Subject: Palletizing robot with layer gripper

We build order-picking cells for drinks warehouses. Today people lift crates and trays by hand. We need a palletizing robot arm with a gripper that takes a whole layer of bottles or crates at once. We would take about 300 a year. This is a premium product: price counts, but a cell that stands still costs our customers more.

A layer measures 800 by 1,200 mm, is up to 350 mm high and weighs up to 50 kg. The arm is to be rated for 180 kg at 3,200 mm from its turning axis, gripper included, because some customers will fit other tools. The tool flange must therefore follow ISO 9409-1-160-6-M10.

Pallets stand on the floor all round the machine, with their centres 2.5 m from the turning axis. The lowest layer lies 150 mm above the floor and a full stack is 2 m high. Layers are laid lengthwise or crosswise. We plan four layers a minute over two shifts, with a quarter turn under full load in 2 seconds. A layer should land within 1 mm of the same spot each time.

The machine is anchored to a concrete floor. Its foot must fit within 1.5 m, nothing at its back may sweep beyond 1.5 m from the turning axis, and the whole may weigh 2.5 tonnes.

The halls are dry, but there is dust, and there are scraps of label and film and drops of drink. An emergency stop must not drop the layer.

Our own cabinet stands beside the machine. It supplies servo power and mains at 400 V, 24 V, a CAN bus, a serial line and air at 6 bar.

**Design reasoning**

**What the brief means in numbers**

The 180 kg include the gripper. At about 115 kg it leaves 65 kg for goods, against the 50 asked. There are three load cases: the arm stretched level, a quarter turn at full reach, and the top layer of a 2 m stack.

**1. Raise the shoulder on a pedestal**

The gripper's clamps end 860 mm below the tool face, and the wrist pivot lies 300 mm above that face. A 350 mm top layer stands at 1,650 mm, so the pivot must reach 1,650 + 860 + 300 = 2,810 mm.

- An arm bolted to the floor has its shoulder at 870 mm. The pivot would be √(1,940² + 1,870²) = 2,695 mm away, and the two links only give 1,290 + 1,280 = 2,570 mm.
- A pedestal 1,150 mm high cuts the distance to 2,030 mm, or to 2,190 mm once the gripper has risen clear of a 2 m stack. The lowest layer is also in reach, with the link arm about 18° above level.

Reach is 380 + 1,290 + 1,280 + 250 = 3,200 mm. The pedestal is a rolled 8 mm shell between two plates, welded from S235. Twelve M24 anchors on a 1,190 mm circle hold it. Static tilt is about 13 kNm. Doubled for braking, it pulls 4 × 26,000 / (12 × 1.19) = 7.3 kN on the worst anchor.

**2. Keep the layer level with rods, not with a motor**

A driven tilt axis would add a motor and reducer at the wrist, where every kilogram comes off the payload. Two parallelograms do the job. One rod runs from the column to a bell crank at the elbow, the other from the crank to the wrist. Each is as long as the link beside it. At the ends of travel their levers shrink to 194 and 146 mm, but never to zero. Buffers on the crank stop the forearm before the dead points.

**3. Balance the shoulder with gas and oil**

Stretched level, the payload alone asks 180 × 9.81 × 2.57 = 4.5 kNm. The arm's own weight brings this to about 10 kNm (estimate). The drive is rated at 5.4 kNm, so it can't hold the arm alone.

A cylinder of bore 63 and rod 36 at 165 bar pulls 16.5 × 2,099 mm² = 34.6 kN on a 182 mm lever. That is 6.3 kNm, or 5.6 once the gas has cooled to 146 bar, which leaves about 4 kNm for the drive. If the cylinder loses its oil, the shoulder's brake must hold all 10 kNm, which behind the 236:1 reducer is 10,000 / 236 = 42 Nm at the motor. A brake matched to the motor's 27 Nm would hold only 27 × 236 = 6.4 kNm, so the motor has one of 60 Nm, good for 14 kNm. With the arm upright the pull passes within 14 mm of the axis and gives almost no torque; the drive then carries only what the forearm asks, about 3.3 kNm. Hoop stress at the tube's bore is 16.5 × (40² + 31.5²) / (40² − 31.5²) = 70 MPa.

**4. Four drives, each with its reducer's bearings as the joint**

Cycloidal reducers bring their own main bearings, so none of the four driven joints needs a second set if the tilt ratings suffice. These are still to be checked, at the turning axis against 13 kNm and twice that in braking.

- **Turning axis:** inertia is about 4,000 kg m², of which the payload gives 180 × 3.2² = 1,843. A quarter turn in 2 s needs 1.57 rad/s², or 6.3 kNm; the drive peaks at 12. Two such turns every 15 s average 6.3 × √(4/15) = 3.3 kNm, against 4.8 rated.
- **Shoulder:** about 4 kNm to hold, 5.4 rated, 14 peak.
- **Elbow:** about 3.3 kNm to hold, 5.0 rated, 13 peak.
- **Flange:** it only turns the layer, with 420 Nm rated and 1,200 peak.

**5. More than a full circle, with cables inside**

A fixed stop would cost its own width. The dog is 60 mm wide and the nose 30, at a radius of 350 mm, which takes 15° and leaves 345°. So the nose sits on a slider that the dog pushes 85 mm each way, and the axis turns ±185°. The cables rise through the hollow first reducer. Over 1.6 m they twist by 115° a metre.

**6. Iron where it stands, light material where it swings**

- **Base and column:** ductile iron. They sit near the turning axis, and the mass limit allows it.
- **Link arm:** a cored A356 casting, 145 mm deep.
- **Forearm:** two like half shells with 8 mm walls, hot-pressed from bakelite and bonded over aluminium inserts. An aluminium box of the same wall would be heavier, and its weight would load both the elbow and the shoulder. But bakelite is only about a tenth as stiff, so the forearm's sag and creep must be worked out before release.

**7. Hold the layer with vacuum, and clamp only to close the hood**

Clamping two sides is not enough. A 50 mm air cylinder pulls 990 N at 6 bar. With friction of 0.3, two opposite sides hold 594 N against a layer of 490 N, and an upward acceleration of 2 m/s² uses that up. Clamping all four sides doubles the grip, but the bottles in the middle still hang on their neighbours.

Instead, four clamps close fabric skirts round the layer's foot and a blower draws the air out. At 20 mbar the lift is 2,000 Pa × 0.96 m² = 1,920 N. The clearance under the hood's rim is 387 mm. The frame and carriers are aluminium lattice, to save payload.

**8. Carry the blower on the column**

From the floor its 130 mm hose would have to cross the turning axis, and the hollow there is 110 mm. On a shelf behind the column it turns with the arm. The shelf's corner sweeps √(1,255² + 385²) = 1,313 mm. A filter vessel in front of the blower catches scraps. A stop cuts the servo drives, while the blower runs on and the clamp valves stay set. If the mains fail, the blower stops and only the clamps hold, so bottles may fall. Switches that only report an open gate would let someone walk in under them. So a lock for each of the cell's gates is to go with the robot, but it isn't in the model yet and must be added. A spring shuts it and only 24 V opens it, which the cabinet gives while all four clamps report open. From inside, each gate opens by hand.

**Making 300 a year**

- Large hollow parts are sand-cast with draft and cored rooms, then milled only on seats and pads. Patterns pay at this number; casting dies would not. The forearm's shells do need a heated press mould, which is still to be costed.
- The tail and horn bolt onto the column, which keeps the main casting small enough to mill.
- The link arm's lands are ground and its holes drilled in one jig. A round and a diamond pin at each hub locate it.
- Most plates are laser-cut and tubes sawn. The gripper's guide seats are milled after welding, because welding pulls them.
- Bought: motors, reducers, bearings, accumulators, seals, blower, filter, ball guides, air cylinders, valves, rotary union and, still to be chosen, gate locks.

**Putting it together**

1. Weld and anchor the pedestal. Join column, first reducer and base, and set them on its pins.
2. Fit the first two motors and the second reducer, then horn, tail and link arm.
3. Add the forearm with crank and third drive, then the wrist, the rods and the balancer. Charge it with the link arm upright.
4. Mount shelf, blower and vessel, then the gripper frame, hood and skirts.
5. Lay cables and hose, close the boxes, fill the gears and master the axes.

For service, the filter lies under a lid with four screws, a hatch opens onto the cable loop, and oil is let off before a balancer pin is freed.

**Check against the brief**

- 180 kg at 3,200 mm: reach met, and the drives can hold it on estimated masses; the forearm's shells and their bonds are to be load-tested.
- Layer of 800 × 1,200 mm, 350 mm high, 50 kg: size and mass met, with 387 mm and 65 kg; the vacuum's hold on real layers is to be tested.
- 2 m stacks at 2.5 m: met for top and bottom layers.
- Quarter turn in 2 s: met by calculation, with 6.3 of 12 kNm and 90 of 105° a second.
- Four layers a minute over two shifts: to be tested, after sums for the shoulder's and elbow's torque over a cycle and for the life of reducers, cables and hose.
- Within 1 mm: to be tested, as is the flange's level, estimated at 0.2°.
- Pallets all round: met, 370°.
- Lengthwise or crosswise: met on paper, with nothing to spare. The hose limits the flange to 90° each way, just enough for a layer that looks the same after half a turn. Both ends are to be tried with the hose on, and the buyer asked about other layers, which would need a hose that turns further.
- Foot and rear sweep: met, 1,300 mm across and 1,313 mm radius.
- 2.5 t: met by a budget of 1,990 kg, even if it grows by a fifth.
- Tool flange: met, with six M10 on a 160 mm circle, a 100 mm pilot and a 10 mm pin hole.
- Supplies from the cabinet: met; power, data, bus and air each have a socket on the base.
- Dust and drops, no dropped layer at a stop: to be tested.
- Price: not costed.

Trade-offs and open points:

- A layer of full 1.5 litre bottles weighs about 195 kg and is beyond this robot. This stays open until the buyer says whether such layers will come.
- Mast and hose rail hold the link arm to 115° and the forearm to 95° below level.
- The link arm's outer wall and the elbow hub are prone to shrinkage, so the first castings are X-rayed before they are machined.

design.py (build123d, millimetres) builds the pieces and their assembly, and ends with product, the parts list, where each made piece names the folder of its shop programs. Its other words: bodies: what moves as one, the first standing still; joins: how the copies of a body hold; joints: a tree, each at 0 in the pose drawn; stops: copies that meet at the end of a range; loops: pins that close a linkage; couples: gears, screws, belts and cables; followers: pushed along until they touch; cables: drawn only; order: each copy with the way it comes from, and how far; show: about six seconds of the product at work; stands: false if it is held, hung or bolted down; mounted: what a wall, door or bench holds; pushed: stays until it is moved on; slings: cloth or cord fast to two bodies; yearly: how many are made in a year; spec: the ratings, loads, sizes and flows of such a product; drives: what moves each axis; tools: tool points with their payload; unit: two parts of one bought reducer or screw; harnesses: wires and cables with their ends, holds and runs, cut to length. Part 1 of 6:

FILE: design.py
"""Four-axis palletizer, 180 kg at 3200 mm, on a pedestal, with a blower and a vacuum layer gripper."""

import math
from collections import namedtuple
from functools import cache

from build123d import *


# ---------------------------------------------------------------- Skeleton
PEDESTAL_D = 1060
PEDESTAL_H = 1150
SHOULDER_X, SHOULDER_Y = 380, 870  # from axis 1, and above the base face
LINK_L, FOREARM_L = 1290, 1280
FLANGE_X, FLANGE_Y = 250, -300  # tool face, from the wrist pivot
REAR_ARM, FRONT_ARM = (-630, 470), (380, 285)  # short sides of the two parallelograms
BOX_ANGLE, LINK_ANGLE, FOREARM_ANGLE, GRIPPER_ANGLE = -86, 60, -3, -24

# Pieces of the arm lie with x along the link
REDUCER_Z, LINK_IN, LINK_OUT = 110, 190, 335  # reducers' seats; the link arm's two faces
PAD_Z = 176  # machined pads on both cheeks of the column
ROD_NEAR, ROD_FAR = -120, -175
LUG_NEAR, LUG_FAR = -180, -225  # horn, bell crank and wrist lever
BALANCER_Z = 360

STOCK, SKIM, DRAFT, LEAD, BACKLASH = 4, 0.4, 1.5, 1, 0.15  # stock to mill and to grind, and draft of castings; lead-in chamfers; play of gears
PILOT_PLAY, TIGHT = 0.02, 0.07  # off the ground spigots of motors and reducers; interference of pressed pins and outer rings
PITCH = {3: 0.5, 4: 0.7, 5: 0.8, 6: 1, 8: 1.25, 10: 1.5, 12: 1.75, 16: 2, 20: 2.5, 24: 3}  # ISO 261
CORE = {3: 2.5, 4: 3.3, 5: 4.2, 6: 5, 8: 6.8, 10: 8.5, 12: 10.2, 16: 14, 20: 17.5, 24: 21}
CLEAR = {3: 3.4, 4: 4.5, 5: 5.5, 6: 6.6, 8: 9, 10: 11, 12: 13.5, 16: 17.5, 20: 22, 24: 26}  # ISO 273
FINE = 1.5  # pitch of oil ports (ISO 9974, DIN 906) and of cable entries (EN 60423)
GASKET_T, SQUEEZED = 2, 0.8  # flat rubber, and the share of it that is left when fitted
UP, DOWN, EAST, WEST, NORTH, SOUTH = (0, 0, 1), (0, 0, -1), (1, 0, 0), (-1, 0, 0), (0, 1, 0), (0, -1, 0)

# ---------------------------------------------------------------- Sketch and feature helpers
Hub = namedtuple("Hub", "x y r")  # a circle that an outline wraps round
Cut = namedtuple("Cut", "kind d depth at out inner", defaults=(UP, 0))
Round = namedtuple("Round", "outside bore chamfer", defaults=((), 0.5))  # steps of (diameter, length), from z = 0 up


def polar(r, angle, z=0):
    return Vector(r * math.cos(math.radians(angle)), r * math.sin(math.radians(angle)), z)


def ring(d, count, z=0, first=0):
    return [polar(d / 2, first + 360 * k / count, z) for k in range(count)]


def grid(xs, ys, z=0):
    return [Vector(x, y, z) for x in xs for y in ys]


def both(size):
    return -size, size


def spot(frame, *point):
    """A point of a frame, in the frame above it."""
    return (frame * Pos(Vector(*point))).position


def way(frame, *direction):
    return spot(frame, *direction) - frame.position


def spots(frame, points):
    return [spot(frame, p) for p in points]


def toward(point, out=UP):
    """A frame at a point, with z along out."""
    return Plane(origin=Vector(point), z_dir=Vector(out)).location


def outline(nodes, inset=0, waist=0):
    """A face from corners (x, y), rounded corners (x, y, r) and Hubs, counter-clockwise. Hollow curves move in by waist more than the rest."""

    def normals(circles):
        pairs = zip(circles, circles[1:] + circles[:1])
        return [polar(1, math.degrees(math.atan2((d - c).Y, (d - c).X) - math.acos((r - s) / (d - c).length))) for (c, r), (d, s) in pairs]

    circles = [(Vector(n[0], n[1]), n.r if isinstance(n, Hub) else 0) for n in nodes]
    out = normals(circles)
    for k, node in enumerate(nodes):
        if len(node) == 3 and not isinstance(node, Hub):
            r = math.copysign(node[2], out[k - 1].cross(out[k]).Z)
            circles[k] = (circles[k][0] - (out[k - 1] + out[k]) * (r / (1 + out[k - 1].dot(out[k]))), r)
    circles = [(c, r - inset - waist * (r < 0)) for c, r in circles]
    out, edges = normals(circles), []
    for k, (c, r) in enumerate(circles):
        a, b, (d, s) = out[k - 1], out[k], circles[(k + 1) % len(circles)]
        if r:
            edges.append(Edge.make_tangent_arc(c + a * r, Vector(-a.Y, a.X), c + b * r))
        edges.append(Edge.make_line(c + b * r, d + b * s))
    return Face(Wire(edges))


def oblong(x0, x1, y0, y1, r=0):
    return [(x, y, r) if r else (x, y) for x, y in ((x0, y0), (x1, y0), (x1, y1), (x0, y1))]


def prism(nodes, z0, z1, at=Location(), mode=Mode.ADD):
    extrude(at * Pos(0, 0, z0) * outline(nodes), z1 - z0, dir=way(at, UP), mode=mode)


def turned(nodes, at=Location(), mode=Mode.ADD, arc=360):
    """Revolves a half section of (radius, z) about the frame's z."""
    revolve(at * Rot(90, 0, 0) * outline(nodes), Axis(at.position, way(at, UP)), arc, mode=mode)


def disc(d, z0, z1, bore=0, at=Location(), mode=Mode.ADD):
    turned(oblong(bore / 2, d / 2, z0, z1), at, mode)


def boss(centre, d, root, top, mode=Mode.ADD):
    """A cast boss, d across at its top, with draft."""
    turned([(0, root), (d / 2 + abs(top - root) * math.tan(math.radians(2 * DRAFT)), root), (d / 2, top), (0, top)], Pos(*tuple(centre)[:2]), mode)


def slab(nodes, z0, parting, z1, edge):
    """A cast body of one outline, drafted both ways from its parting, with rounded edges."""
    halves = []
    for z in (z0, z1):
        if z != parting:
            half = Solid.extrude_taper(outline(nodes), (0, 0, abs(z - parting)), DRAFT)
            half = half.fillet(edge, half.faces().sort_by(Axis.Z)[-1].edges())
            halves.append(Pos(0, 0, parting) * (half if z > parting else half.mirror(Plane.XY)))
    add(halves[0].fuse(*halves[1:]) if halves[1:] else halves[0])


def sculpted(nodes, levels):
    """Lofts an outline through levels of (z, inset, waist)."""
    add(Solid.make_loft([Pos(0, 0, z) * outline(nodes, inset, waist).outer_wire() for z, inset, waist in levels], ruled=True))


def cutter(cut):
    """Half section of what one machined feature removes; z = 0 is the hole's mouth, or the finished face."""
    kind, r, depth = cut.kind, cut.d / 2, cut.depth
    point = lambda radius, z: [(radius, -z), (0, -z - 0.6 * radius)]
    if kind == "tap":
        core = (cut.d - cut.inner if cut.inner else CORE[cut.d]) / 2  # inner is a fine pitch
        return [(0, 1), (r, 1), (r, -depth), (core, -depth), *point(core, depth + 2 * (cut.inner or PITCH[cut.d]))]
    if kind == "ream":
        return [(0, 1), (r, 1), (r, -depth), *point(r - 0.15, depth)]
    if kind == "blind":
        return [(0, 1), (r, 1), *point(r, depth)]
    if kind == "sunk":  # for ISO 10642
        return [(0, 1), (cut.inner / 2 + 1, 1), (r, r - cut.inner / 2), (r, -depth), (0, -depth)]
    if kind == "seat":  # H7, with a lead-in
        return [(0, 0), (r + LEAD, 0), (r, -LEAD), (r, -depth), (0, -depth)]
    if kind in ("face", "spot"):
        return oblong(0, r, 0, depth)
    if kind == "spigot":
        return oblong(cut.inner / 2, r, 0, depth)
    return oblong(0, r, -depth, 1)  # drill, thread: through; pocket, hone: flat floor


def machine(cuts):
    """Takes a table of machined features out of the part. A flat is a milled strip between two points, inner its corners' radius."""
    tools = []
    for cut in cuts:
        if cut.kind == "flat":
            a, b = map(Vector, cut.at)
            tools.append(Plane(a, b - a, cut.out) * Solid.extrude(outline(oblong(0, (b - a).length, *both(cut.d / 2), cut.inner or 10)), (0, 0, cut.depth)))
        else:
            tool = Solid.revolve(Rot(90, 0, 0) * outline(cutter(cut)), 360, Axis.Z)
            tools += [toward(p, cut.out) * tool for p in cut.at]
    add(tools, mode=Mode.SUBTRACT)


def stepped(steps, chamfer, side):
    """The line of a turned outside (side 1) or bore (side -1), every open corner chamfered."""
    points, z = [], 0
    for k, (d, length) in enumerate(steps):
        r, broken = d / 2, [d > 0 and (not 0 <= j < len(steps) or side * (d - steps[j][0]) > 2 * chamfer) for j in (k - 1, k + 1)]
        points += [(r - side * chamfer, z), (r, z + chamfer)] if broken[0] else [(r, z)]
        z += length
        points += [(r, z - chamfer), (r - side * chamfer, z)] if broken[1] else [(r, z)]
    return points


def lathed(shape):
    outside = stepped(shape.outside, shape.chamfer, 1)
    turned(outside + stepped(shape.bore or [(0, outside[-1][1])], shape.chamfer, -1)[::-1])


Section = namedtuple("Section", "w h wall r", defaults=(0, 0))  # stock bar or tube; h = 0 is round


def sawn(section, length):
    """A length of stock along z."""
    w, h, wall, r = section
    if not h:
        return disc(w, 0, length, w - 2 * wall if wall else 0)
    prism(oblong(*both(w / 2), *both(h / 2), r), 0, length)
    if wall:
        prism(oblong(*both(w / 2 - wall), *both(h / 2 - wall), max(r - wall, 0)), 0, length, mode=Mode.SUBTRACT)


def plate(width, length, t, holes=(), r=4):
    """A rectangle cut from sheet, with round holes of (diameter, places)."""
    with BuildSketch() as blank:
        RectangleRounded(width, length, r)
        for d, places in holes:
            with Locations(*places):
                Circle(d / 2, mode=Mode.SUBTRACT)
    extrude(blank.sketch, t)


def channel(width, height, t, r):
    """Section of a sheet folded into a U, standing on y = 0."""
    x = width / 2
    return [(-x, height), (-x, 0, r + t), (x, 0, r + t), (x, height), (x - t, height), (x - t, t, r), (t - x, t, r), (t - x, height)]


def tray(width, length, height, t, corner):
    """A sheet with four flanges folded up, and a square notch at each corner."""
    prism(channel(width, height, t, t), *both(length / 2 - corner), Rot(90, 0, 0))
    prism(channel(length, height, t, t), *both(width / 2 - corner), Rot(0, 0, 90) * Rot(90, 0, 0))


def windows(shapes, t):
    add([Solid.extrude(outline(nodes), (0, 0, t)) for nodes in shapes], mode=Mode.SUBTRACT)


def turned_by(at, shapes):
    return [[(*tuple(spot(at, x, y))[:2], r) for x, y, r in nodes] for nodes in shapes]


def triangle(a, b, c, bar, r=4):
    """The opening between the lattice bars that run from corner to corner."""
    corners = [Vector(p) for p in (a, b, c)]
    sides = [(corners[k - 1] - corners[k - 2]).length for k in range(3)]
    centre = sum((p * s for p, s in zip(corners, sides)), Vector()) / sum(sides)
    inradius = (corners[1] - corners[0]).cross(corners[2] - corners[0]).length / sum(sides)
    return [(*tuple(centre + (p - centre) * (1 - bar / 2 / inradius))[:2], r) for p in corners]


def zigzag(start, end, width, count, bar):
    """Openings of a Warren lattice along a line."""
    start, step = Vector(start), (Vector(end) - Vector(start)) / (count + 1)
    across = Vector(-step.Y, step.X).normalized() * (width / 2)
    knots = [start + step * k + across * (-1) ** k for k in range(count + 2)]
    return [triangle(*knots[k:k + 3], bar) for k in range(count)]


def gear(module, teeth):
    """Face of an involute spur gear, 20 degrees, with a tooth on +x."""
    pitch = module * teeth / 2
    base, root, tip = pitch * math.cos(math.radians(20)), pitch - 1.25 * module, pitch + module
    roll = lambda r: math.tan(math.acos(base / r)) - math.acos(base / r)
    half = lambda r: math.degrees((math.pi * module / 2 - BACKLASH) / (2 * pitch) + roll(pitch) - roll(max(r, base)))
    radii, edges = (max(root, base), pitch, tip), []
    for k in range(teeth):
        at = lambda r, side, n=k: polar(r, 360 * n / teeth + side * half(r))
        edges += [Edge.make_three_point_arc(*(at(r, side) for r in radii)) for side in (-1, 1)]
        edges += [Edge.make_line(at(root, side), at(base, side)) for side in (-1, 1) if base > root]
        edges += [Edge.make_line(at(tip, -1), at(tip, 1)), Edge.make_line(at(root, 1), at(root, -1, k + 1))]
    return Face(Wire(edges))


# ---------------------------------------------------------------- Frames
DECK = Pos(0, 0, PEDESTAL_H)
NECK_ANGLE = -45  # the base's cable neck lies between two of its four feet
BASE = DECK * Rot(0, 0, BOX_ANGLE - NECK_ANGLE)
ARM = DECK * Rot(90, 0, 0)
SHOULDER = ARM * Pos(SHOULDER_X, SHOULDER_Y)
LINK = SHOULDER * Rot(0, 0, LINK_ANGLE)
ELBOW = SHOULDER * Pos(polar(LINK_L, LINK_ANGLE))
FOREARM = ELBOW * Rot(0, 0, FOREARM_ANGLE)
WRIST = ELBOW * Pos(polar(FOREARM_L, FOREARM_ANGLE))
RISING, HANGING = Rot(-90, 0, 0), Rot(90, 0, 0)  # in a piece of the arm: z up, z down
FLIP = Rot(180, 0, 0)
TOOL = WRIST * Pos(FLANGE_X, FLANGE_Y) * RISING * Rot(0, 0, GRIPPER_ANGLE)

# ---------------------------------------------------------------- Servomotors: flange face on z = 0, shaft along +z, sockets on +y
Motor = namedtuple("Motor", "square length spigot circle bolt shaft shaft_l key proud bearing plug")
BIG_MOTOR = Motor(192, 350, 180, 215, 12, 32, 58, 10, 3, (40, 80, 18), 40)  # axes 1 to 3: IEC 60072 flange FF215
SMALL_MOTOR = Motor(126, 250, 110, 130, 8, 19, 48, 6, 2.5, (25, 52, 15), 23)  # axis 4: flange FF130
MOTOR_SEAL = {BIG_MOTOR: (40, 52, 7), SMALL_MOTOR: (25, 35, 7)}  # DIN 3760: keeps the gear oil from the winding and the brake
MOTOR_FLANGE_T, MOTOR_SPIGOT_H, SOCKET_H, KEY_ROOM = 14, 4, 20, 0.3  # DIN 6885: hub keyways 3.3 and 2.8 deep for keys 10 x 8 and 6 x 6


def motor_bolts(m, z=0):
    return ring(m.circle, 4, z, 45)


def motor_levels(m):
    """z of the front wall, the rear wall, the brake's face and the housing's end."""
    return -24, -0.58 * m.length, -0.58 * m.length - m.bearing[2], -0.82 * m.length


def motor_sockets(m):
    """Mouths of the power and the resolver socket."""
    return [Vector(x, m.square / 2 - 6 + SOCKET_H, -0.91 * m.length) for x in both(m.square / 5.5)]


def shaft_end(m, z0, z1, more=0, mode=Mode.ADD):
    """The motor's shaft with its DIN 6885 key, or the bore that takes it."""
    disc(m.shaft, z0, z1, mode=mode)
    prism(oblong(0, m.shaft / 2 + m.proud + more, *both(m.key / 2)), z0, z1, mode=mode)


def make_motor_housing(m):
    front, rear, brake, end = motor_levels(m)
    a, b, c = m.square / 2, m.circle / 2 * math.sqrt(0.5) - 1.2 * m.bolt, 0.41 * m.square
    quarters = lambda corner: [tuple(Vector(p).rotate(Axis.Z, 90 * k))[:2] for k in range(4) for p in corner]
    with BuildPart() as part:
        prism(quarters([(a, c), (c, a)]), -MOTOR_FLANGE_T, 0)
        prism(quarters([(a - 2, b - 6), (b + 6, b - 6), (b - 6, b + 6), (b - 6, a - 2)]), end, -MOTOR_FLANGE_T)
        disc(m.spigot - PILOT_PLAY, 0, MOTOR_SPIGOT_H)
        seat, bore = m.bearing[1] / 2, 0.34 * m.square
        turned([(0, MOTOR_SPIGOT_H), (m.bearing[0] / 2 + 0.5, MOTOR_SPIGOT_H), (m.bearing[0] / 2 + 0.5, front + m.bearing[2]), (seat, front + m.bearing[2]), (seat, front), (bore, front),
                (bore, rear), (seat, rear), (seat, brake), (bore, brake), (bore, end), (0, end)], mode=Mode.SUBTRACT)
        machine([Cut("drill", CLEAR[m.bolt], MOTOR_FLANGE_T, motor_bolts(m)), Cut("pocket", *MOTOR_SEAL[m][1:], [(0, 0, MOTOR_SPIGOT_H)])])
    return part.part


def make_motor_cap(m):
    end, a = motor_levels(m)[3], m.square / 2 - 6
    with BuildPart() as part:
        prism(oblong(-a, a, -a, a, 0.95 * a), -m.length, end)
        fillet(part.faces().sort_by(Axis.Z)[0].edges(), 6)
        prism(oblong(-37, 37, 0, a, 4), -m.length + 7, end)
        disc(0.4 * m.square, -m.length + 6, end, mode=Mode.SUBTRACT)
        for mouth, d in zip(motor_sockets(m), (m.plug, 23)):
            disc(d + 3, -SOCKET_H, 0, at=toward(mouth, NORTH))
    return part.part


def make_stator(m):
    front, rear = motor_levels(m)[:2]
    bore, outer = 0.21 * m.square, 0.34 * m.square
    with BuildPart() as part:
        turned(oblong(bore + 2, outer - 3, rear + 4, front - 4, 5))  # winding heads
        turned(oblong(bore, outer, rear + 22, front - 22))  # core
    return part.part


def make_rotor(m):
    front, rear, brake, _ = motor_levels(m)
    with BuildPart() as part:
        disc(m.shaft - 4, -m.length + 12, brake)
        disc(m.bearing[0], brake, 5)
        disc(m.bearing[0] + 6, rear, front)
        disc(0.42 * m.square - 2, rear + 22, front - 22)  # magnets
        disc(m.shaft, 5, 10)
        shaft_end(m, 10, m.shaft_l)
    return part.part


def make_brake(m):
    brake, end = motor_levels(m)[2:]
    with BuildPart() as part:
        disc(0.64 * m.square, end + 4, brake - 1, m.shaft - 3)
        disc(0.64 * m.square, brake - 1, brake, m.bearing[1] - 6)
        disc(m.square, end + 12, end + 16, 0.56 * m.square, mode=Mode.SUBTRACT)  # at the friction disc
    return part.part


def make_resolver(m):
    with BuildPart() as part:
        disc(0.4 * m.square, -m.length + 14, -m.length + 38, m.shaft - 3)
    return part.part


def make_bearing_ring(size, inner):
    """Inner or outer ring of a bearing (bore, outside, width), parted along a crowned raceway."""
    bore, outside, width = size
    mid, edge = (bore + outside) / 4 + (-0.02 if inner else 0.02), (bore if inner else outside) / 2
    with BuildPart() as part:
        turned([(edge, 0, 0.6), (mid - 1, 0), (mid + 1, width / 3), (mid + 1, 2 * width / 3), (mid - 1, width), (edge, width, 0.6)])
    return part.part


def make_lip_seal(bore, outside, width):
    r, s = bore / 2, outside / 2
    with BuildPart() as part:
        turned([(r, 0), (r + 2, 0), (r + 2, width - 2), (s - 2, width - 2), (s - 2, 0), (s, 0), (s, width), (r, width)])
    return part.part


# ---------------------------------------------------------------- Cycloidal reducers: case seat on z = 0, output face 8 units up
Reducer = namedtuple("Reducer", "flange circle bolt bolts spigot out out_circle out_bolt out_bolts unit hollow module")
REDUCER = {
    1: Reducer(520, 480, 16, 16, 430, 370, 320, 16, 16, 10, 110, 2.5),
    2: Reducer(550, 510, 16, 24, 460, 400, 350, 16, 24, 10, 0, 0),
    3: Reducer(505, 470, 12, 24, 430, 370, 320, 12, 24, 10, 0, 0),
    4: Reducer(262, 236, 8, 12, 200, 164, 130, 10, 6, 5, 44, 1.5),
}
MOTOR = {1: BIG_MOTOR, 2: BIG_MOTOR, 3: BIG_MOTOR, 4: SMALL_MOTOR}
PINION_TEETH, CENTRE_TEETH = 24, 112  # spur stage before the two hollow reducers
PINION_TIGHT = 0.02  # the keyed pinions slide on at 180 C, which their case bears
CYCLOID_RATIO = {1: 45, 2: 236, 3: 221, 4: 18}
MOTOR_BACK = {1: 150, 2: REDUCER_Z + PAD_Z, 3: 365, 4: 95}  # from the reducer's seat to the motor's
TUBE_SEAL = {1: (120, 140, 12), 4: (50, 65, 8)}  # DIN 3760
TUBE_SEAL_BACK = {1: 138, 4: 83}  # from the reducer's seat to the floor of the seal's
RING_PINS, DOWEL_D, DOWEL_L = 40, 12, 28
# Reducers 1 and 4 hang below their gear rooms, and drain through M8 x 1 between two screws of the case
CASE_DRAIN = {n: toward(polar(REDUCER[n].flange / 2, angle, 2 * REDUCER[n].unit), polar(1, angle)) for n, angle in ((1, -90), (4, -60))}


def motor_offset(n):
    return REDUCER[n].module * (PINION_TEETH + CENTRE_TEETH) / 2


def case_bolts(n, z=0):
    return ring(REDUCER[n].circle, REDUCER[n].bolts, z, 180 / REDUCER[n].bolts)


def output_bolts(n, z):
    return ring(REDUCER[n].out_circle, REDUCER[n].out_bolts, z)


def output_dowels(n, z):
    return [] if REDUCER[n].hollow else ring(REDUCER[n].out_circle, 2, z, 180 / REDUCER[n].out_bolts)


def output_taps(n):
    g = REDUCER[n]
    return Cut("tap", g.out_bolt, 8 + 2 * g.unit, output_bolts(n, 8 * g.unit))


def crank_circle(n):
    return 0.6 * REDUCER[n].out


def sun_d(n):
    return TUBE_SEAL[n][0] + 2 * REDUCER[n].unit if REDUCER[n].hollow else 40


def make_reducer_case(n):
    g, u = REDUCER[n], REDUCER[n].unit
    bore, body, rim = g.out / 2 + u, (g.spigot - PILOT_PLAY) / 2, g.flange / 2
    with BuildPart() as part:
        turned([(bore, -6 * u), (body - LEAD, -6 * u), (body, LEAD - 6 * u), (body, 0), (rim, 0), (rim, 3.5 * u, 2), (body, 3.5 * u), (body, 7 * u, 3), (bore, 7 * u)])
        with Locations(*ring(2 * bore + 0.2 * u, RING_PINS, -0.5 * u, 180 / RING_PINS)):
            Cylinder(0.7 * u, 4.4 * u)
        machine([Cut("drill", CLEAR[g.bolt], 3.5 * u, case_bolts(n, 3.5 * u))])
        if n in CASE_DRAIN:
            machine([Cut("thread", 8, rim - bore + 1, [CASE_DRAIN[n].position], way(CASE_DRAIN[n], UP))])
    return part.part


def make_reducer_carrier(n):
    g, u = REDUCER[n], REDUCER[n].unit
    with BuildPart() as part:
        disc(g.out - PILOT_PLAY, 5 * u, 8 * u)
        chamfer(part.edges().sort_by(Axis.Z)[-1], LEAD)
        disc(g.out - 4 * u, 1.8 * u, 5 * u)
        with Locations(*ring(crank_circle(n), 3, -0.5 * u, 60)):
            Cylinder(2.4 * u, 5 * u)  # posts through the discs
        disc(g.out - 4 * u, -6 * u, -2.8 * u)
        machine([Cut("pocket", 3.2 * u, 9.5 * u, ring(crank_circle(n), 3, -6 * u), DOWN), output_taps(n)._replace(kind="pocket")])
        if g.hollow:  # the tube that shields the cables
            disc(TUBE_SEAL[n][0], -MOTOR_BACK[n], -6 * u)
            disc(TUBE_SEAL[n][0], -2.8 * u, 1.8 * u)
            disc(TUBE_SEAL[n][0] + 8, -3, -0.1, at=Pos(0, 0, -9 * u - 10 * g.module))  # retains the centre gear
            disc(g.hollow, -MOTOR_BACK[n], 8 * u, mode=Mode.SUBTRACT)
        else:
            machine([Cut("pocket", DOWEL_D, DOWEL_L / 2, output_dowels(n, 8 * u)), Cut("pocket", 26, 2.5 * u, [(0, 0, -6 * u)], DOWN)])
    return part.part


def make_cycloid_disc(n):
    g, u = REDUCER[n], REDUCER[n].unit
    with BuildPart() as part:
        with BuildSketch():
            Circle(g.out / 2 + 0.35 * u)
            with PolarLocations(g.out / 2 + 0.85 * u, RING_PINS - 1):
                Circle(1.1 * u, mode=Mode.SUBTRACT)
            for first, r in ((0, 2.2 * u), (60, 2.7 * u)):
                with PolarLocations(crank_circle(n) / 2, 3, first):
                    Circle(r, mode=Mode.SUBTRACT)
            Circle(sun_d(n) / 2, mode=Mode.SUBTRACT)
        extrude(amount=2 * u)
    return part.part


def make_crankshaft(n):
    """With its planet gear and the needle bearings on its two eccentrics."""
    u = REDUCER[n].unit
    with BuildPart() as part:
        disc(3.2 * u, -8.5 * u, 3.5 * u)
        disc(crank_circle(n) - sun_d(n) - 1, -8.5 * u, -6.5 * u)
        disc(4.4 * u, -2.6 * u, -0.6 * u)
        disc(4.4 * u, -0.4 * u, 1.6 * u)
    return part.part


def make_main_bearing(n):
    g, u = REDUCER[n], REDUCER[n].unit
    with BuildPart() as part:
        disc(g.out + 2 * u, 0, 2.98 * u, g.out - 4 * u + 0.06)
        for z in (0, 2.7 * u):
            disc(g.out, z, z + 0.3 * u, g.out - 2 * u, mode=Mode.SUBTRACT)
    return part.part


def make_reducer_seal(n):
    g = REDUCER[n]
    return make_lip_seal(g.out - PILOT_PLAY, g.out + 2 * g.unit, 1.4 * g.unit)


def make_input_gear(n):
    """The centre gear of a hollow reducer, or the input shaft that takes the motor's key."""
    g, u, m = REDUCER[n], REDUCER[n].unit, MOTOR[n]
    with BuildPart() as part:
        if g.hollow:
            extrude(Pos(0, 0, -9 * u) * gear(g.module, CENTRE_TEETH), 10 * g.module, dir=DOWN)
            disc(sun_d(n), -9 * u, -6 * u - 0.2)
            disc(TUBE_SEAL[n][0] + 0.06, -MOTOR_BACK[n], 0, mode=Mode.SUBTRACT)
        else:
            mouth = 8 - MOTOR_BACK[n]
            disc(25, -6 * u - 0.2, -4 * u)
            disc(sun_d(n), mouth, -6 * u - 0.2)
            disc(m.shaft + 20, mouth, mouth + m.shaft_l)
            shaft_end(m, mouth, m.shaft_l - MOTOR_BACK[n], KEY_ROOM, Mode.SUBTRACT)
    return part.part


def pinion_blank(n):
    """Hub and teeth, from the shaft's shoulder out to the centre gear's far side."""
    g, m = REDUCER[n], MOTOR[n]
    length, teeth = MOTOR_BACK[n] - 9 * g.unit - 5, 10 * g.module
    return Round([(g.module * (PINION_TEETH - 4), length - teeth), (g.module * (PINION_TEETH + 2), teeth)], [(m.shaft - PINION_TIGHT, length)])


def make_pinion(n):
    g, m, blank = REDUCER[n], MOTOR[n], pinion_blank(n)
    length = blank.bore[0][1]
    with BuildPart() as part:
        lathed(blank)
        extrude(gear(g.module, PINION_TEETH), length, dir=UP, mode=Mode.INTERSECT)
        prism(oblong(0, m.shaft / 2 + m.proud + KEY_ROOM, *both(m.key / 2)), 0, length, mode=Mode.SUBTRACT)
    return part.part


def reducer_seat(n, frame):
    """Face, pilot and tapped ring for a reducer's case."""
    g, out = REDUCER[n], way(frame, UP)
    return [Cut("face", g.flange + 10, STOCK, [frame.position], out, g.spigot - 2 * STOCK),
            Cut("seat", g.spigot, 2.5 * g.unit + 2, [frame.position], out, g.spigot - 2 * STOCK),
            Cut("tap", g.bolt, g.bolt + 11, spots(frame, case_bolts(n)), out)]


def motor_seat(n, frame, depth):
    m, out = MOTOR[n], way(frame, DOWN)
    return [Cut("face", round(1.34 * m.square), STOCK, [frame.position], out, m.spigot - 2 * STOCK),
            Cut("seat", m.spigot, depth, [frame.position], out, m.spigot - 2 * STOCK),
            Cut("tap", m.bolt, 1.25 * m.bolt + 4, spots(frame, motor_bolts(m)), out)]


# ---------------------------------------------------------------- Mastering: on each axis a cartridge's sprung pin is pushed into a notch of the other link
GAUGE_REACH = 50  # from the cartridge's seat to the notch


def gauge_cut(at, wall):
    return [Cut("tap", 8, 14, [at.position], way(at, UP)), Cut("drill", CORE[8], wall, [at.position], way(at, UP))]


def notch_cut(at):
    return Cut("blind", 6, 1, [spot(at, 0, 0, -GAUGE_REACH)], way(at, UP))


def make_gauge_cartridge():
    with BuildPart() as part:
        with BuildSketch():
            RegularPolygon(7, 6, major_radius=False)
        extrude(amount=6)
        turned([(0, 7 - GAUGE_REACH), (2, 9 - GAUGE_REACH), (2, -12), (4, -12), (4, 6), (6.5, 6), (6.5, 18, 2), (0, 18)])
    return part.part


# ---------------------------------------------------------------- Clamps for conduit and hose
CONDUIT_D, TRUNK_D, HOSE_D = 54, 41, 130
CLAMP_RISE, CLAMP_SPAN, CLAMP_FOOT = 40, 96, 10
HOLDER_RISE = 90


def clamp_holes(frame):
    return spots(frame, grid([0], both(CLAMP_SPAN / 2)))


def make_conduit_clamp(bore):
    """Stands on z = 0, the conduit along x."""
    along = toward((0, 0, CLAMP_RISE), EAST)
    with BuildPart() as part:
        prism(oblong(-13, 13, *both(CLAMP_SPAN / 2 + 10), 5), 0, CLAMP_FOOT)
        prism(oblong(-11, 11, *both(bore / 2)), CLAMP_FOOT, CLAMP_RISE)
        turned([(0, -15), (bore / 2 + 10, -15, 4), (bore / 2 + 10, 15, 4), (0, 15)], along)
        disc(bore, -15, 15, at=along, mode=Mode.SUBTRACT)
        machine([Cut("drill", CLEAR[8], CLAMP_FOOT, clamp_holes(Pos(0, 0, CLAMP_FOOT)))])
    return part.part


CLIP_BORE, CLIP_EYE = 22.5, (-26, 0, 12.25)


def make_cable_clip():
    along = toward(CLIP_EYE, NORTH)
    with BuildPart() as part:
        prism(oblong(CLIP_EYE[0], 11, -9, 9), 0, 2)
        disc(CLIP_BORE + 2, -9, 9, at=along)
        disc(CLIP_BORE, -9, 9, at=along, mode=Mode.SUBTRACT)
        disc(CLEAR[8], 0, 2, mode=Mode.SUBTRACT)
    return part.part


def make_hose_saddle():
    r, along = HOSE_D / 2 + 1, toward((0, 0, HOLDER_RISE), EAST)
    with BuildPart() as part:
        disc(40, 0, 30)
        prism(oblong(-30, 30, *both(r + 20), 5), HOLDER_RISE - 10, HOLDER_RISE + 10)  # hinge and latch
        turned([(0, -55), (r + 22, -55), (r + 10, -20, 40), (r + 10, 20, 40), (r + 22, 55), (0, 55)], along)
        turned([(0, -55), (r + 17, -55), (r + 2, -20, 40), (r + 2, 20, 40), (r + 17, 55), (0, 55)], along, Mode.SUBTRACT)
        for x in (-55, 30):  # where the two halves meet
            prism(oblong(x, x + 25, *both(r + 25)), HOLDER_RISE - 0.5, HOLDER_RISE + 0.5, mode=Mode.SUBTRACT)
        machine([Cut("pocket", 12, 18, [(0, 0, 0)], DOWN)])
    return part.part


def make_hose_band():
    along = toward((0, 0, HOLDER_RISE), EAST)
    with BuildPart() as part:
        disc(24, 0, 30)
        disc(10, -16, 0)
        disc(HOSE_D + 9, -10, 10, at=along)
        prism(oblong(-9, 9, 0, HOSE_D / 2 + 22, 3), HOLDER_RISE - 8, HOLDER_RISE + 8)
        disc(HOSE_D + 3, -15, 15, at=along, mode=Mode.SUBTRACT)
    return part.part


# ---------------------------------------------------------------- Pedestal
SHELL_T, TOP_T, TOP_BORE, FOOT_T, FOOT_D = 8, 40, 700, 25, 1300  # plates and foot ring
EDGE_BREAK = 0.5  # ground onto the upper rims of the two torch-cut plates
SHELL_H = PEDESTAL_H - TOP_T - FOOT_T + 0.5  # the top is ground by 0.5
FOOT_CIRCLE, FOOT_SPREAD = 880, 13
FOOT_BOLTS = [polar(FOOT_CIRCLE / 2, 90 * k + side) for k in range(4) for side in both(FOOT_SPREAD)]
FOOT_PINS, FOOT_PIN_D, FOOT_PIN_L, FOOT_PIN_IN = ring(FOOT_CIRCLE, 2), 20, 40, 24  # a round and a diamond pin
PIPE, PIPE_L, PIPE_TOP, PIPE_ANGLE, PIPE_OFF = Section(40, 0, 2), 600, PEDESTAL_H - 90, 204, 35
PIPE_CLIPS, SEAM_TO_PIPE = [PIPE_TOP - 60 - 235 * k for k in range(3)], 12
lifted = lambda points, z: [Vector(p) + Vector(0, 0, z) for p in points]
PEDESTAL_TOP_CUTS = [Cut("thread", 24, TOP_T, lifted(FOOT_BOLTS, TOP_T - 0.5)), Cut("ream", FOOT_PIN_D, FOOT_PIN_IN + 1, lifted(FOOT_PINS, TOP_T - 0.5))]
PEDESTAL_SHELL_CUTS = [Cut("thread", 6, SHELL_T + 1, [polar(PEDESTAL_D / 2, SEAM_TO_PIPE, z - FOOT_T) for z in PIPE_CLIPS], polar(1, SEAM_TO_PIPE))]
HATCH_ARC, HATCH_LOW, HATCH_HIGH, HATCH_LAP, HATCH_T = 44, 150, 600, 30, 2  # the way in to the trunk's clamps, on the far side
HATCH_COVER_ARC = HATCH_ARC + 7
HATCH_SCREWS = [(90 + a, z) for a in both(HATCH_ARC / 2 + 2) for z in (HATCH_LOW + 20, HATCH_HIGH - 20)]
PEDESTAL_BACK_CUTS = [Cut("thread", 6, SHELL_T + 1, [polar(PEDESTAL_D / 2, a, z)], polar(1, a)) for a, z in HATCH_SCREWS]
HATCH_CUTS = [Cut("drill", 7, HATCH_T + 1, [polar(PEDESTAL_D / 2 + HATCH_T, a, z)], polar(1, a)) for a, z in HATCH_SCREWS]
TRUNK_BAR, TRUNK_BAR_L, TRUNK_BAR_BEVEL, TRUNK_LEGS = Section(50, 12), 1039.8, 5, (0, 320)  # holds the trunk's rising leg on axis 1, and its falling leg
TRUNK_BAR_AT = Pos(0, -CLAMP_RISE, 280) * RISING
TRUNK_BAR_CUTS = [Cut("thread", 8, TRUNK_BAR.h, [(0, TRUNK_BAR.h / 2, TRUNK_BAR_L / 2 + x + side) for x in TRUNK_LEGS for side in both(CLAMP_SPAN / 2)], NORTH)]


def pedestal_foot_blank():
    with BuildPart() as part:
        disc(FOOT_D, 0, FOOT_T, PEDESTAL_D - 100)
        machine([Cut("drill", 32, FOOT_T, ring(FOOT_D - 110, 12, FOOT_T))])  # for M24 chemical anchors
    return part.part


def make_pedestal_foot():
    blank = pedestal_foot_blank()
    with BuildPart() as part:
        add(blank)
        chamfer(part.faces().sort_by(Axis.Z)[-1].outer_wire().edges(), EDGE_BREAK)
    return part.part


def make_pedestal_shell():
    with BuildPart() as part:
        turned(oblong(PEDESTAL_D / 2 - SHELL_T, PEDESTAL_D / 2, 0, SHELL_H), arc=180)
        machine(PEDESTAL_SHELL_CUTS)
    return part.part


def make_pedestal_back():
    with BuildPart() as part:
        turned(oblong(PEDESTAL_D / 2 - SHELL_T, PEDESTAL_D / 2, 0, SHELL_H), arc=180)
        turned(oblong(PEDESTAL_D / 4, PEDESTAL_D, HATCH_LOW, HATCH_HIGH), Rot(0, 0, 90 - HATCH_ARC / 2), Mode.SUBTRACT, HATCH_ARC)
        machine(PEDESTAL_BACK_CUTS)
    return part.part


def make_hatch_cover():
    with BuildPart() as part:
        turned(oblong(PEDESTAL_D / 2, PEDESTAL_D / 2 + HATCH_T, HATCH_LOW - HATCH_LAP, HATCH_HIGH + HATCH_LAP), Rot(0, 0, 90 - HATCH_COVER_ARC / 2), arc=HATCH_COVER_ARC)
        machine(HATCH_CUTS)
    return part.part


def make_trunk_bar():
    y = TRUNK_BAR.h / 2
    lean = y * math.tan(math.radians(TRUNK_BAR_BEVEL))
    with BuildPart() as part:
        prism([(-y, lean), (y, -lean), (y, TRUNK_BAR_L + lean), (-y, TRUNK_BAR_L - lean)], *both(TRUNK_BAR.w / 2), Plane.YZ.location)
        machine(TRUNK_BAR_CUTS)
    return part.part


def make_pedestal_top():
    with BuildPart() as part:
        disc(PEDESTAL_D - SHELL_T, 0, TOP_T - 0.5, TOP_BORE)
        chamfer(part.faces().sort_by(Axis.Z)[-1].outer_wire().edges(), EDGE_BREAK)
        machine(PEDESTAL_TOP_CUTS)
    return part.part


def make_pipe_clip():
    with BuildPart() as part:
        prism([(-20, 0), (20, 0), Hub(0, PIPE_OFF, 26)], -18, 18, Rot(90, 0, 0))
        disc(PIPE.w, -18, 18, at=toward((0, 0, PIPE_OFF), NORTH), mode=Mode.SUBTRACT)
        prism(oblong(-15, 15, -18, 18), PIPE_OFF, 70, mode=Mode.SUBTRACT)
        machine([Cut("drill", CLEAR[6], 6, [(0, 0, 6)]), Cut("spot", 12, 20, [(0, 0, 6)])])
    return part.part


# ---------------------------------------------------------------- Base
BASE_R, BASE_FOOT_H, BASE_SEAT = 480, 36, 420
COLUMN_SEAT = BASE_SEAT + 8 * REDUCER[1].unit
GUARD_R, GUARD_T, GUARD_LOW, GUARD_HIGH, DECK_H, DECK_BORE = 430, 2, 150, 491, 505, 594
RIB_T, RIB_ANGLES, GUARD_GAP, GUARD_ROWS = 16, (24, 90, 156), 2, (345, 440)  # angles from the cable neck
NECK_W, NECK_LOW, NECK_HIGH, NECK_R, GAUGE_TOP = 300, 45, 305, 486, 445
NECK = Rot(0, 0, NECK_ANGLE) * Plane((NECK_R, 0, (NECK_LOW + NECK_HIGH) / 2), NORTH, EAST).location  # its face: y up, z out
BOX_FEET = grid(both(136), both(116))
BASE_CLAMP = Rot(0, 0, NECK_ANGLE) * Pos(225, 0, 200) * FLIP  # hangs from a bridge inside the cone
BASE_WALL = [(385, BASE_FOOT_H), (204, 385)]  # the cone that carries the reducer
GUARD_SCREWS = [(NECK_ANGLE + side * a, z) for side in (1, -1) for a in RIB_ANGLES for z in GUARD_ROWS]
FOOT_PADS = [Cut("flat", 110, STOCK, spots(Rot(0, 0, 90 * k), [(430, -140, 0), (430, 140, 0)]), DOWN) for k in range(4)]
BASE_SEAT_CUTS = [Cut("face", 420, STOCK, [(0, 0, BASE_SEAT + 8)], UP, 350), Cut("seat", REDUCER[1].out, 8, [(0, 0, BASE_SEAT + 8)], UP, 260),
                  Cut("drill", CLEAR[16], 38, output_bolts(1, BASE_SEAT))]
BASE_CLAMPING = ring(FOOT_CIRCLE, 4, BASE_FOOT_H, 20.5)  # holes that hold the casting on the mill
BOLT_PAD_H, EARTH_AT = BASE_FOOT_H + 2, [polar(FOOT_CIRCLE / 2, a) for a in (5, -5)]  # from the cabinet; to the socket panel
# Trailing stop of axis 1: the column's dog pushes a slider along a trough in the deck, and onto a buffer 187 degrees each way from the middle
TROUGH = Rot(0, 0, NECK_ANGLE + 180) * Pos(350, 0, DECK_H)
SLIDER, SLIDER_L, SLIDER_TRAVEL, SLIDER_PLAY, NOSE_D, STOP_PAD_L, KEEPER_T = Section(50, 25), 100, 85, 0.4, 30, 30, 5
TROUGH_W, TROUGH_DEEP, TROUGH_END = SLIDER.w + SLIDER_PLAY, SLIDER.h + SLIDER_PLAY, SLIDER_L / 2 + SLIDER_TRAVEL + STOP_PAD_L
TROUGH_CUT = Cut("flat", TROUGH_W, TROUGH_DEEP, spots(TROUGH, grid([0], both(TROUGH_END), -TROUGH_DEEP)))
KEEPER_SCREWS = grid(both(37), (-135, -45, 45, 135))
KEEPER_CUTS = [Cut("sunk", CLEAR[6], KEEPER_T, lifted(KEEPER_SCREWS, KEEPER_T), UP, 13.44)]
SLIDER_CUTS = [Cut("seat", NOSE_D - 0.04, SLIDER.h, [(0, SLIDER.h / 2, SLIDER_L / 2)], NORTH)]
COLUMN_GAUGE_R, NECK_GASKET_T = 358, 4
BOLT_PADS = Cut("spot", 52, SKIM, lifted(FOOT_BOLTS + EARTH_AT, BOLT_PAD_H))
BASE_FOOT_CUTS = [Cut("drill", 8, BASE_FOOT_H, BASE_CLAMPING), Cut("drill", CLEAR[24], BOLT_PAD_H + STOCK + 1, lifted(FOOT_BOLTS, -STOCK), DOWN)]
BASE_SPOTS = [Cut("spot", 26, 4, output_bolts(1, BASE_SEAT - 35), DOWN)]
BASE_JIG_CUTS = [Cut("ream", FOOT_PIN_D, 20, FOOT_PINS, DOWN), Cut("tap", 8, 16, lifted(EARTH_AT, BOLT_PAD_H)),
                 Cut("tap", 6, 14, spots(TROUGH, KEEPER_SCREWS)), notch_cut(Pos(polar(COLUMN_GAUGE_R, NECK_ANGLE, DECK_H + GAUGE_REACH))),
                 Cut("tap", 6, 12, spots(NECK, lifted(BOX_FEET, -NECK_GASKET_T * SQUEEZED)), way(NECK, UP)), Cut("thread", 8, 16, clamp_holes(BASE_CLAMP), DOWN),
                 *(Cut("tap", 6, 14, [polar(GUARD_R, a, z)], polar(1, a)) for a, z in GUARD_SCREWS)]


@cache
def base_skin():
    with BuildPart() as part:
        turned([(0, 6), (BASE_R - 1, 6, 4), (BASE_R, 20), (BASE_R - 1, BASE_FOOT_H, 6), (*BASE_WALL[0], 15), BASE_WALL[1], (204, BASE_SEAT + 8 + STOCK), (0, BASE_SEAT + 8 + STOCK)])
        for k in range(4):
            prism(oblong(392, 466, -128, 128, 30), -STOCK, 8, Rot(0, 0, 90 * k))
            turned([(300, 30), (BASE_R - 5, 30), (BASE_R - 7, 55, 20), (GUARD_R + 8, GUARD_LOW, 8), (300, GUARD_LOW)], Rot(0, 0, 90 * k + 23), arc=44)
        prism(oblong(*both(NECK_W / 2), *both((NECK_HIGH - NECK_LOW) / 2), 14), -330, -NECK_GASKET_T * SQUEEZED, NECK)
        rib = [(190, GUARD_LOW + 40), (290, GUARD_LOW + 40), (GUARD_R - 0.1, 315), (GUARD_R - 0.1, GUARD_HIGH + 2), (300, GUARD_HIGH + 2), (300, 410, 20), (190, 380)]
        for angle in (side * a for side in (1, -1) for a in RIB_ANGLES):
            prism(rib, *both(RIB_T / 2), Rot(0, 0, NECK_ANGLE + angle) * Rot(90, 0, 0))
        prism(oblong(GUARD_R - 16, GUARD_R + 14, -13, 13, 5), NECK_HIGH - 5, GAUGE_TOP, Rot(0, 0, NECK_ANGLE))  # the bar that stands through the guard
        for p in BOLT_PADS.at:
            boss(p, 48, BASE_FOOT_H - 1, BOLT_PAD_H + SKIM)
        turned(oblong(DECK_BORE / 2, GUARD_R + 4, GUARD_HIGH + 1, DECK_H, 4))
        prism(oblong(-48, 46, *both(TROUGH_END + 10), 30), -TROUGH_DEEP - 10, -8, TROUGH)
    return part.part


@cache
def base_core():
    with BuildPart() as part:
        turned([(0, -50), (375, -50), (375, 20), (184, BASE_SEAT - 37, 6), (130, BASE_SEAT - 37), (130, BASE_SEAT + STOCK), (181, BASE_SEAT + STOCK), (181, 440), (0, 440)])
        for k in range(4):
            turned([(300, -50), (BASE_R - 20, -50), (BASE_R - 22, 52), (GUARD_R - 2, GUARD_LOW - 14, 8), (300, GUARD_LOW - 14)], Rot(0, 0, 90 * k + 25.5), arc=39)
        prism(oblong(*both(NECK_W / 2 - 13), *both((NECK_HIGH - NECK_LOW) / 2 - 13), 45), -340, 10, NECK)
        prism(oblong(-16, 16, -260, 260), -16, 0, BASE_CLAMP, Mode.SUBTRACT)
    return part.part


def make_base():
    with BuildPart() as part:
        add(base_skin())
        add(base_core(), mode=Mode.SUBTRACT)
        machine(BASE_FOOT_CUTS + FOOT_PADS + BASE_SPOTS + BASE_SEAT_CUTS + BASE_JIG_CUTS + [BOLT_PADS, TROUGH_CUT])
    return part.part


def make_stop_slider():
    with BuildPart() as part:
        sawn(SLIDER, SLIDER_L)
        machine(SLIDER_CUTS)
    return part.part


def make_stop_pad():
    with BuildPart() as part:
        prism([(-SLIDER.w / 2, -STOP_PAD_L), (SLIDER.w / 2, -STOP_PAD_L), (SLIDER.w / 2, 0, 10), (-SLIDER.w / 2, 0, 10)], 0, SLIDER.h - 3)
    return part.part


def make_stop_keeper():
    with BuildPart() as part:
        with BuildSketch():
            RectangleRounded(96, 2 * TROUGH_END + 10, 25)
            SlotCenterToCenter(2 * SLIDER_TRAVEL + STOP_PAD_L, NOSE_D + 2, rotation=90, mode=Mode.SUBTRACT)
        extrude(amount=KEEPER_T)
        machine(KEEPER_CUTS)
    return part.part


GUARD_SEAM, GUARD_NOTCH = 0.1, 21  # degrees that the seam and the cable neck take from each half


def guard_cuts(hand):
    return [Cut("drill", 7, GUARD_T + 1, [polar(GUARD_R + GUARD_T, hand * a, z)], polar(1, hand * a)) for a in RIB_ANGLES for z in GUARD_ROWS]


def make_guard(hand):
    with BuildPart() as part:
        turned(oblong(GUARD_R, GUARD_R + GUARD_T, GUARD_LOW + 1, GUARD_HIGH), Rot(0, 0, GUARD_SEAM), arc=180 - 2 * GUARD_SEAM)
        turned(oblong(GUARD_R - 5, GUARD_R + 5, GUARD_LOW, GAUGE_TOP + 3), mode=Mode.SUBTRACT, arc=GUARD_GAP)
        turned(oblong(GUARD_R - 5, GUARD_R + 5, GUARD_LOW, NECK_HIGH + 3), mode=Mode.SUBTRACT, arc=GUARD_NOTCH)
        if hand < 0:
            mirror(about=Plane.XZ, mode=Mode.REPLACE)
        machine(guard_cuts(hand))
    return part.part


# ---------------------------------------------------------------- Junction box: sockets for the controller's cables
BOX_W, BOX_H, BOX_DEEP, BOX_T, LID_T, BOX_LIFT = 330, 300, 63, 3, 4, 10
BOX_CORNER, BOX_WALL = Section(15, 15), BOX_DEEP - GASKET_T * SQUEEZED  # a bar is welded tight into each corner, and takes a screw of the lid
BOX_CORNER_CUTS = [Cut("tap", 6, 14, [(0, 0, BOX_WALL)])]
PANEL = Pos(0, BOX_LIFT, BOX_DEEP)  # on the cable neck's face
PANEL_SOCKETS = {"data": (-5, -85, 20), "air": (50, -40, 20), "bus": (-110, 20, 16), "blower": (-105, -45, 20)}  # x, y, thread

PANEL_BLANKS, PANEL_EARTH = [(-45, -40), (-45, -85), (-88, -85)], (135, -115)
PANEL_ENTRIES = [*PANEL_SOCKETS.values(), *((*p, 20) for p in PANEL_BLANKS)]
SIDE_SOCKET = Plane((-BOX_W / 2, 35, 36), NORTH, WEST).location  # a spare, under its cover
JUNCTION_BOX_CUTS = [Cut("drill", 20.5, BOX_T, [SIDE_SOCKET.position], WEST)]
POWER_AT, POWER_W, POWER_H, POWER_RISE = (55, 55), 72, 140, 30  # rectangular heavy-duty socket for the motor cable
POWER_SCREWS = grid(both(28), both(62))


def box_corners(width, length, z=0):
    return grid(both((width - BOX_CORNER.w) / 2), both((length - BOX_CORNER.w) / 2), z)


def make_box_corner():
    with BuildPart() as part:
        sawn(BOX_CORNER, BOX_WALL)
        machine(BOX_CORNER_CUTS)
    return part.part


def make_lid_gasket(width, length):
    with BuildPart() as part:
        plate(width, length, GASKET_T, [(CLEAR[6], box_corners(width, length))])
        windows([oblong(*both(width / 2 - 10), *both(length / 2 - 10), 16)], GASKET_T)
    return part.part


def make_neck_gasket():
    with BuildPart() as part:
        plate(NECK_W, NECK_HIGH - NECK_LOW, NECK_GASKET_T, [(CLEAR[6], BOX_FEET)], r=14)
        windows([oblong(*both(NECK_W / 2 - 13), *both((NECK_HIGH - NECK_LOW) / 2 - 13), 45)], NECK_GASKET_T)
    return part.part


def make_junction_box():
    with BuildPart() as part:
        tray(BOX_W, BOX_H, BOX_WALL, BOX_T, BOX_CORNER.w)
        prism(oblong(-132, 132, -112 - BOX_LIFT, 112 - BOX_LIFT, 45), 0, BOX_T, mode=Mode.SUBTRACT)
        machine([Cut("drill", CLEAR[6], BOX_T, spots(Pos(0, -BOX_LIFT, BOX_T), BOX_FEET)), *JUNCTION_BOX_CUTS])
    return part.part


PANEL_CUTS = [Cut("thread", 4, LID_T, spots(Pos(*POWER_AT, LID_T), POWER_SCREWS)), Cut("thread", 8, LID_T, [(*PANEL_EARTH, LID_T)])]


def make_socket_panel():
    with BuildPart() as part:
        with BuildSketch():
            RectangleRounded(BOX_W, BOX_H, 4)
            with Locations(*box_corners(BOX_W, BOX_H)):
                Circle(CLEAR[6] / 2, mode=Mode.SUBTRACT)
            for x, y, d in PANEL_ENTRIES:
                with Locations((x, y)):
                    Circle(d / 2 + 0.2, mode=Mode.SUBTRACT)
            with Locations(POWER_AT):
                RectangleRounded(POWER_W - 16, POWER_H - 32, 3, mode=Mode.SUBTRACT)
        extrude(amount=LID_T)
        machine(PANEL_CUTS)
    return part.part


def make_lock_nut(thread):
    with BuildPart() as part:
        with BuildSketch():
            RegularPolygon(thread / 2 + 2, 6, major_radius=False)
            Circle(thread / 2, mode=Mode.SUBTRACT)
        extrude(amount=6)
    return part.part


def make_panel_socket(thread, height):
    with BuildPart() as part:
        with BuildSketch():
            RegularPolygon(thread / 2 + 4, 6, major_radius=False)
        extrude(amount=4)
        disc(thread + 2, 4, height)
        disc(thread, -15, 0)
    return part.part


def make_side_socket():
    with BuildPart() as part:
        disc(20, -12, 0)
        prism(oblong(-30, 30, -20, 20, 4), 0, 30)
        prism(oblong(-33, 33, -22, 22, 5), 30, 52)  # cover
        fillet(part.faces().sort_by(Axis.Z)[-1].edges(), 4)
        prism(oblong(-37, 37, -6, 6, 2), 16, 42)  # its clip
    return part.part


VALVE_STEM, VALVE_STEM_AT = (6, 0, 26), toward((0, 0, 23), EAST)


def make_air_socket():
    body = make_panel_socket(20, 40)
    with BuildPart() as part:
        add(body)
        disc(*VALVE_STEM, at=VALVE_STEM_AT)
    return part.part


def make_air_handle():
    """The wing of the ball valve in the air coupling."""
    with BuildPart() as part:
        prism([(11, -5), (17, -5), (17, -16, 2), (32, -16, 4), (32, 16, 4), (17, 16, 2), (17, 5), (11, 5)], 18, 28)
        disc(*VALVE_STEM, at=VALVE_STEM_AT, mode=Mode.SUBTRACT)
    return part.part


def make_power_socket():
    with BuildPart() as part:
        prism(oblong(*both(POWER_W / 2), *both(POWER_H / 2), 4), 0, 4)
        prism(oblong(*both(POWER_W / 2 - 9), *both(POWER_H / 2 - 17), 4), -10, POWER_RISE)
        machine([Cut("drill", CLEAR[4], 4, lifted(POWER_SCREWS, 4))])
    return part.part


POWER_GLAND = Vector(150, -110, 60)  # where the motor cable leaves the hood


def make_power_plug():
    with BuildPart() as part:
        prism(oblong(*both(POWER_W / 2), *both(POWER_H / 2), 8), 12, 95)
        fillet(part.faces().sort_by(Axis.Z)[-1].edges(), 6)
        prism([(30, -45), (125, -45), (125, -60), (175, -60), (175, 35, 25), (30, 45)], 35, 85)
        disc(42, 0, 52, at=toward(POWER_GLAND, NORTH))
        prism([tuple(p)[:2] for p in ring(54, 6)], 8, 26, toward(POWER_GLAND, NORTH))  # the gland's nut
        prism(oblong(62, 70, -48, 48, 2), 32, 88)  # the hood's rim
        prism(oblong(92, 114, -50, 50, 3), 52, 90)  # locking clip
        disc(12, -54, 54, at=toward((103, 0, 60), NORTH))
        prism(oblong(*both(POWER_W / 2 - 9), *both(POWER_H / 2 - 17), 4), 12, POWER_RISE, mode=Mode.SUBTRACT)
    return part.part


# ---------------------------------------------------------------- Pivots of the rods and of the balancer
PIN_D, PIN_SHANK, PIN_COLLAR = 40, 44, 11
STOUT_D, STOUT_SHANK, STOUT_WASHER = 50, 90, (64, 6)  # the balancer's 35 kN press 44 MPa on the seat's edge, less than the fit does
STOUT_BACK = LINK_OUT - STOUT_SHANK - 2  # the face behind each of these seats
ROD_BEARING, FOOT_BEARING, EYE_BEARING, EYE_OUTER_W = (PIN_D, 80, 30.2), (PIN_D, 68, 38), (PIN_D, 62, 28), 22
TAIL_COLLAR = BALANCER_Z - LINK_OUT - FOOT_BEARING[2] / 2
PIN = Round([(PIN_D + TIGHT, PIN_SHANK), (48, PIN_COLLAR), (PIN_D, ROD_BEARING[2] - 0.5)], chamfer=LEAD)
BALANCER_PIN = Round([(STOUT_D + TIGHT, STOUT_SHANK), (56, 4), (46, PIN_COLLAR - 4), (PIN_D, EYE_BEARING[2] - 0.5)], chamfer=LEAD)
FOOT_PIN = Round([(STOUT_D + TIGHT, STOUT_SHANK), (56, 3), (48, TAIL_COLLAR - 3), (PIN_D, FOOT_BEARING[2] - 0.5)], chamfer=LEAD)
CAP_DEEP = round(ROD_NEAR - LUG_NEAR - PIN_COLLAR - ROD_BEARING[2], 1)
ROD_CAP = Round([(ROD_BEARING[1] - 2, CAP_DEEP - 6), (ROD_BEARING[1] + TIGHT, 6), (98, 2), (110, 3)], [(70, CAP_DEEP), (0, 5)])  # a short press land, and a gap under the rim to prise it off


def pin_cuts(pin):
    return [Cut("tap", 12, 23, [(0, 0, 0)], DOWN), Cut("tap", 12, 23, [(0, 0, sum(length for _, length in pin.outside))])]


def lug_cuts(at):
    """Both faces of a lug and its bore for a pivot pin."""
    return [Cut("face", 100, STOCK, lifted(at, LUG_NEAR)), Cut("seat", PIN_D, LUG_NEAR - LUG_FAR + 2.5, lifted(at, LUG_NEAR)),
            Cut("face", 54, 3, lifted(at, LUG_FAR), DOWN)]


# ---------------------------------------------------------------- Column
CHEEK_Z, WELL_Z, COLUMN_TOP, COLUMN_FOOT_R = 168, 142, 805, 290
SHOULDER_AT = Pos(SHOULDER_X, SHOULDER_Y)
COLUMN_OUTLINE = [(-332, 604, 30), (230, 560, 100), Hub(SHOULDER_X, SHOULDER_Y, 284), (100, COLUMN_TOP, 60), (-332, COLUMN_TOP, 30)]
TAIL_BOLTS, TAIL_DOWELS, TAIL_HOLE = grid((-250, -50), (695, 760)), grid((-250, -50), [727.5], PAD_Z), (-150, 728)
HORN_BOLTS = [*grid([-250], (695, 760)), *spots(SHOULDER_AT, [polar(225, 126), polar(225, 150)])]
SHELF_Y, SHELF_IN = 560, 335  # the shelf's side beams: centre height, inner faces
SHELF_BOLTS = grid((-90, 90), [SHELF_Y])
BUFFER_R, BUFFER_Z, BUFFER_D, BUFFER_L = 328, 154, 50, 60
SHOULDER_STOP = [(118, 205, 9), (190, 195, 9), (174, 249, 12), (233, 297, 10), (200, 349, 9), (123, 349, 9)]  # each flank meets a buffer squarely, just past the range and before anything else touches
DOG_SEAT, DOG_T, DOG_FOOT = -COLUMN_FOOT_R - 2, 40, 20  # the dog that pushes the trailing stop
DOG_AT = Pos(0, DECK_H + GAUGE_REACH - DOG_T) * RISING
DOG_OUTLINE = [(DOG_SEAT + 2, 68), (DOG_SEAT - DOG_FOOT - 1, 68), (DOG_SEAT - DOG_FOOT - 1, 30, 6), (-375, 30, 5)]  # one half
DOG_BOLTS, DOG_PIN = grid([DOG_SEAT], both(52), 14), Vector(DOG_SEAT, 0, 14)
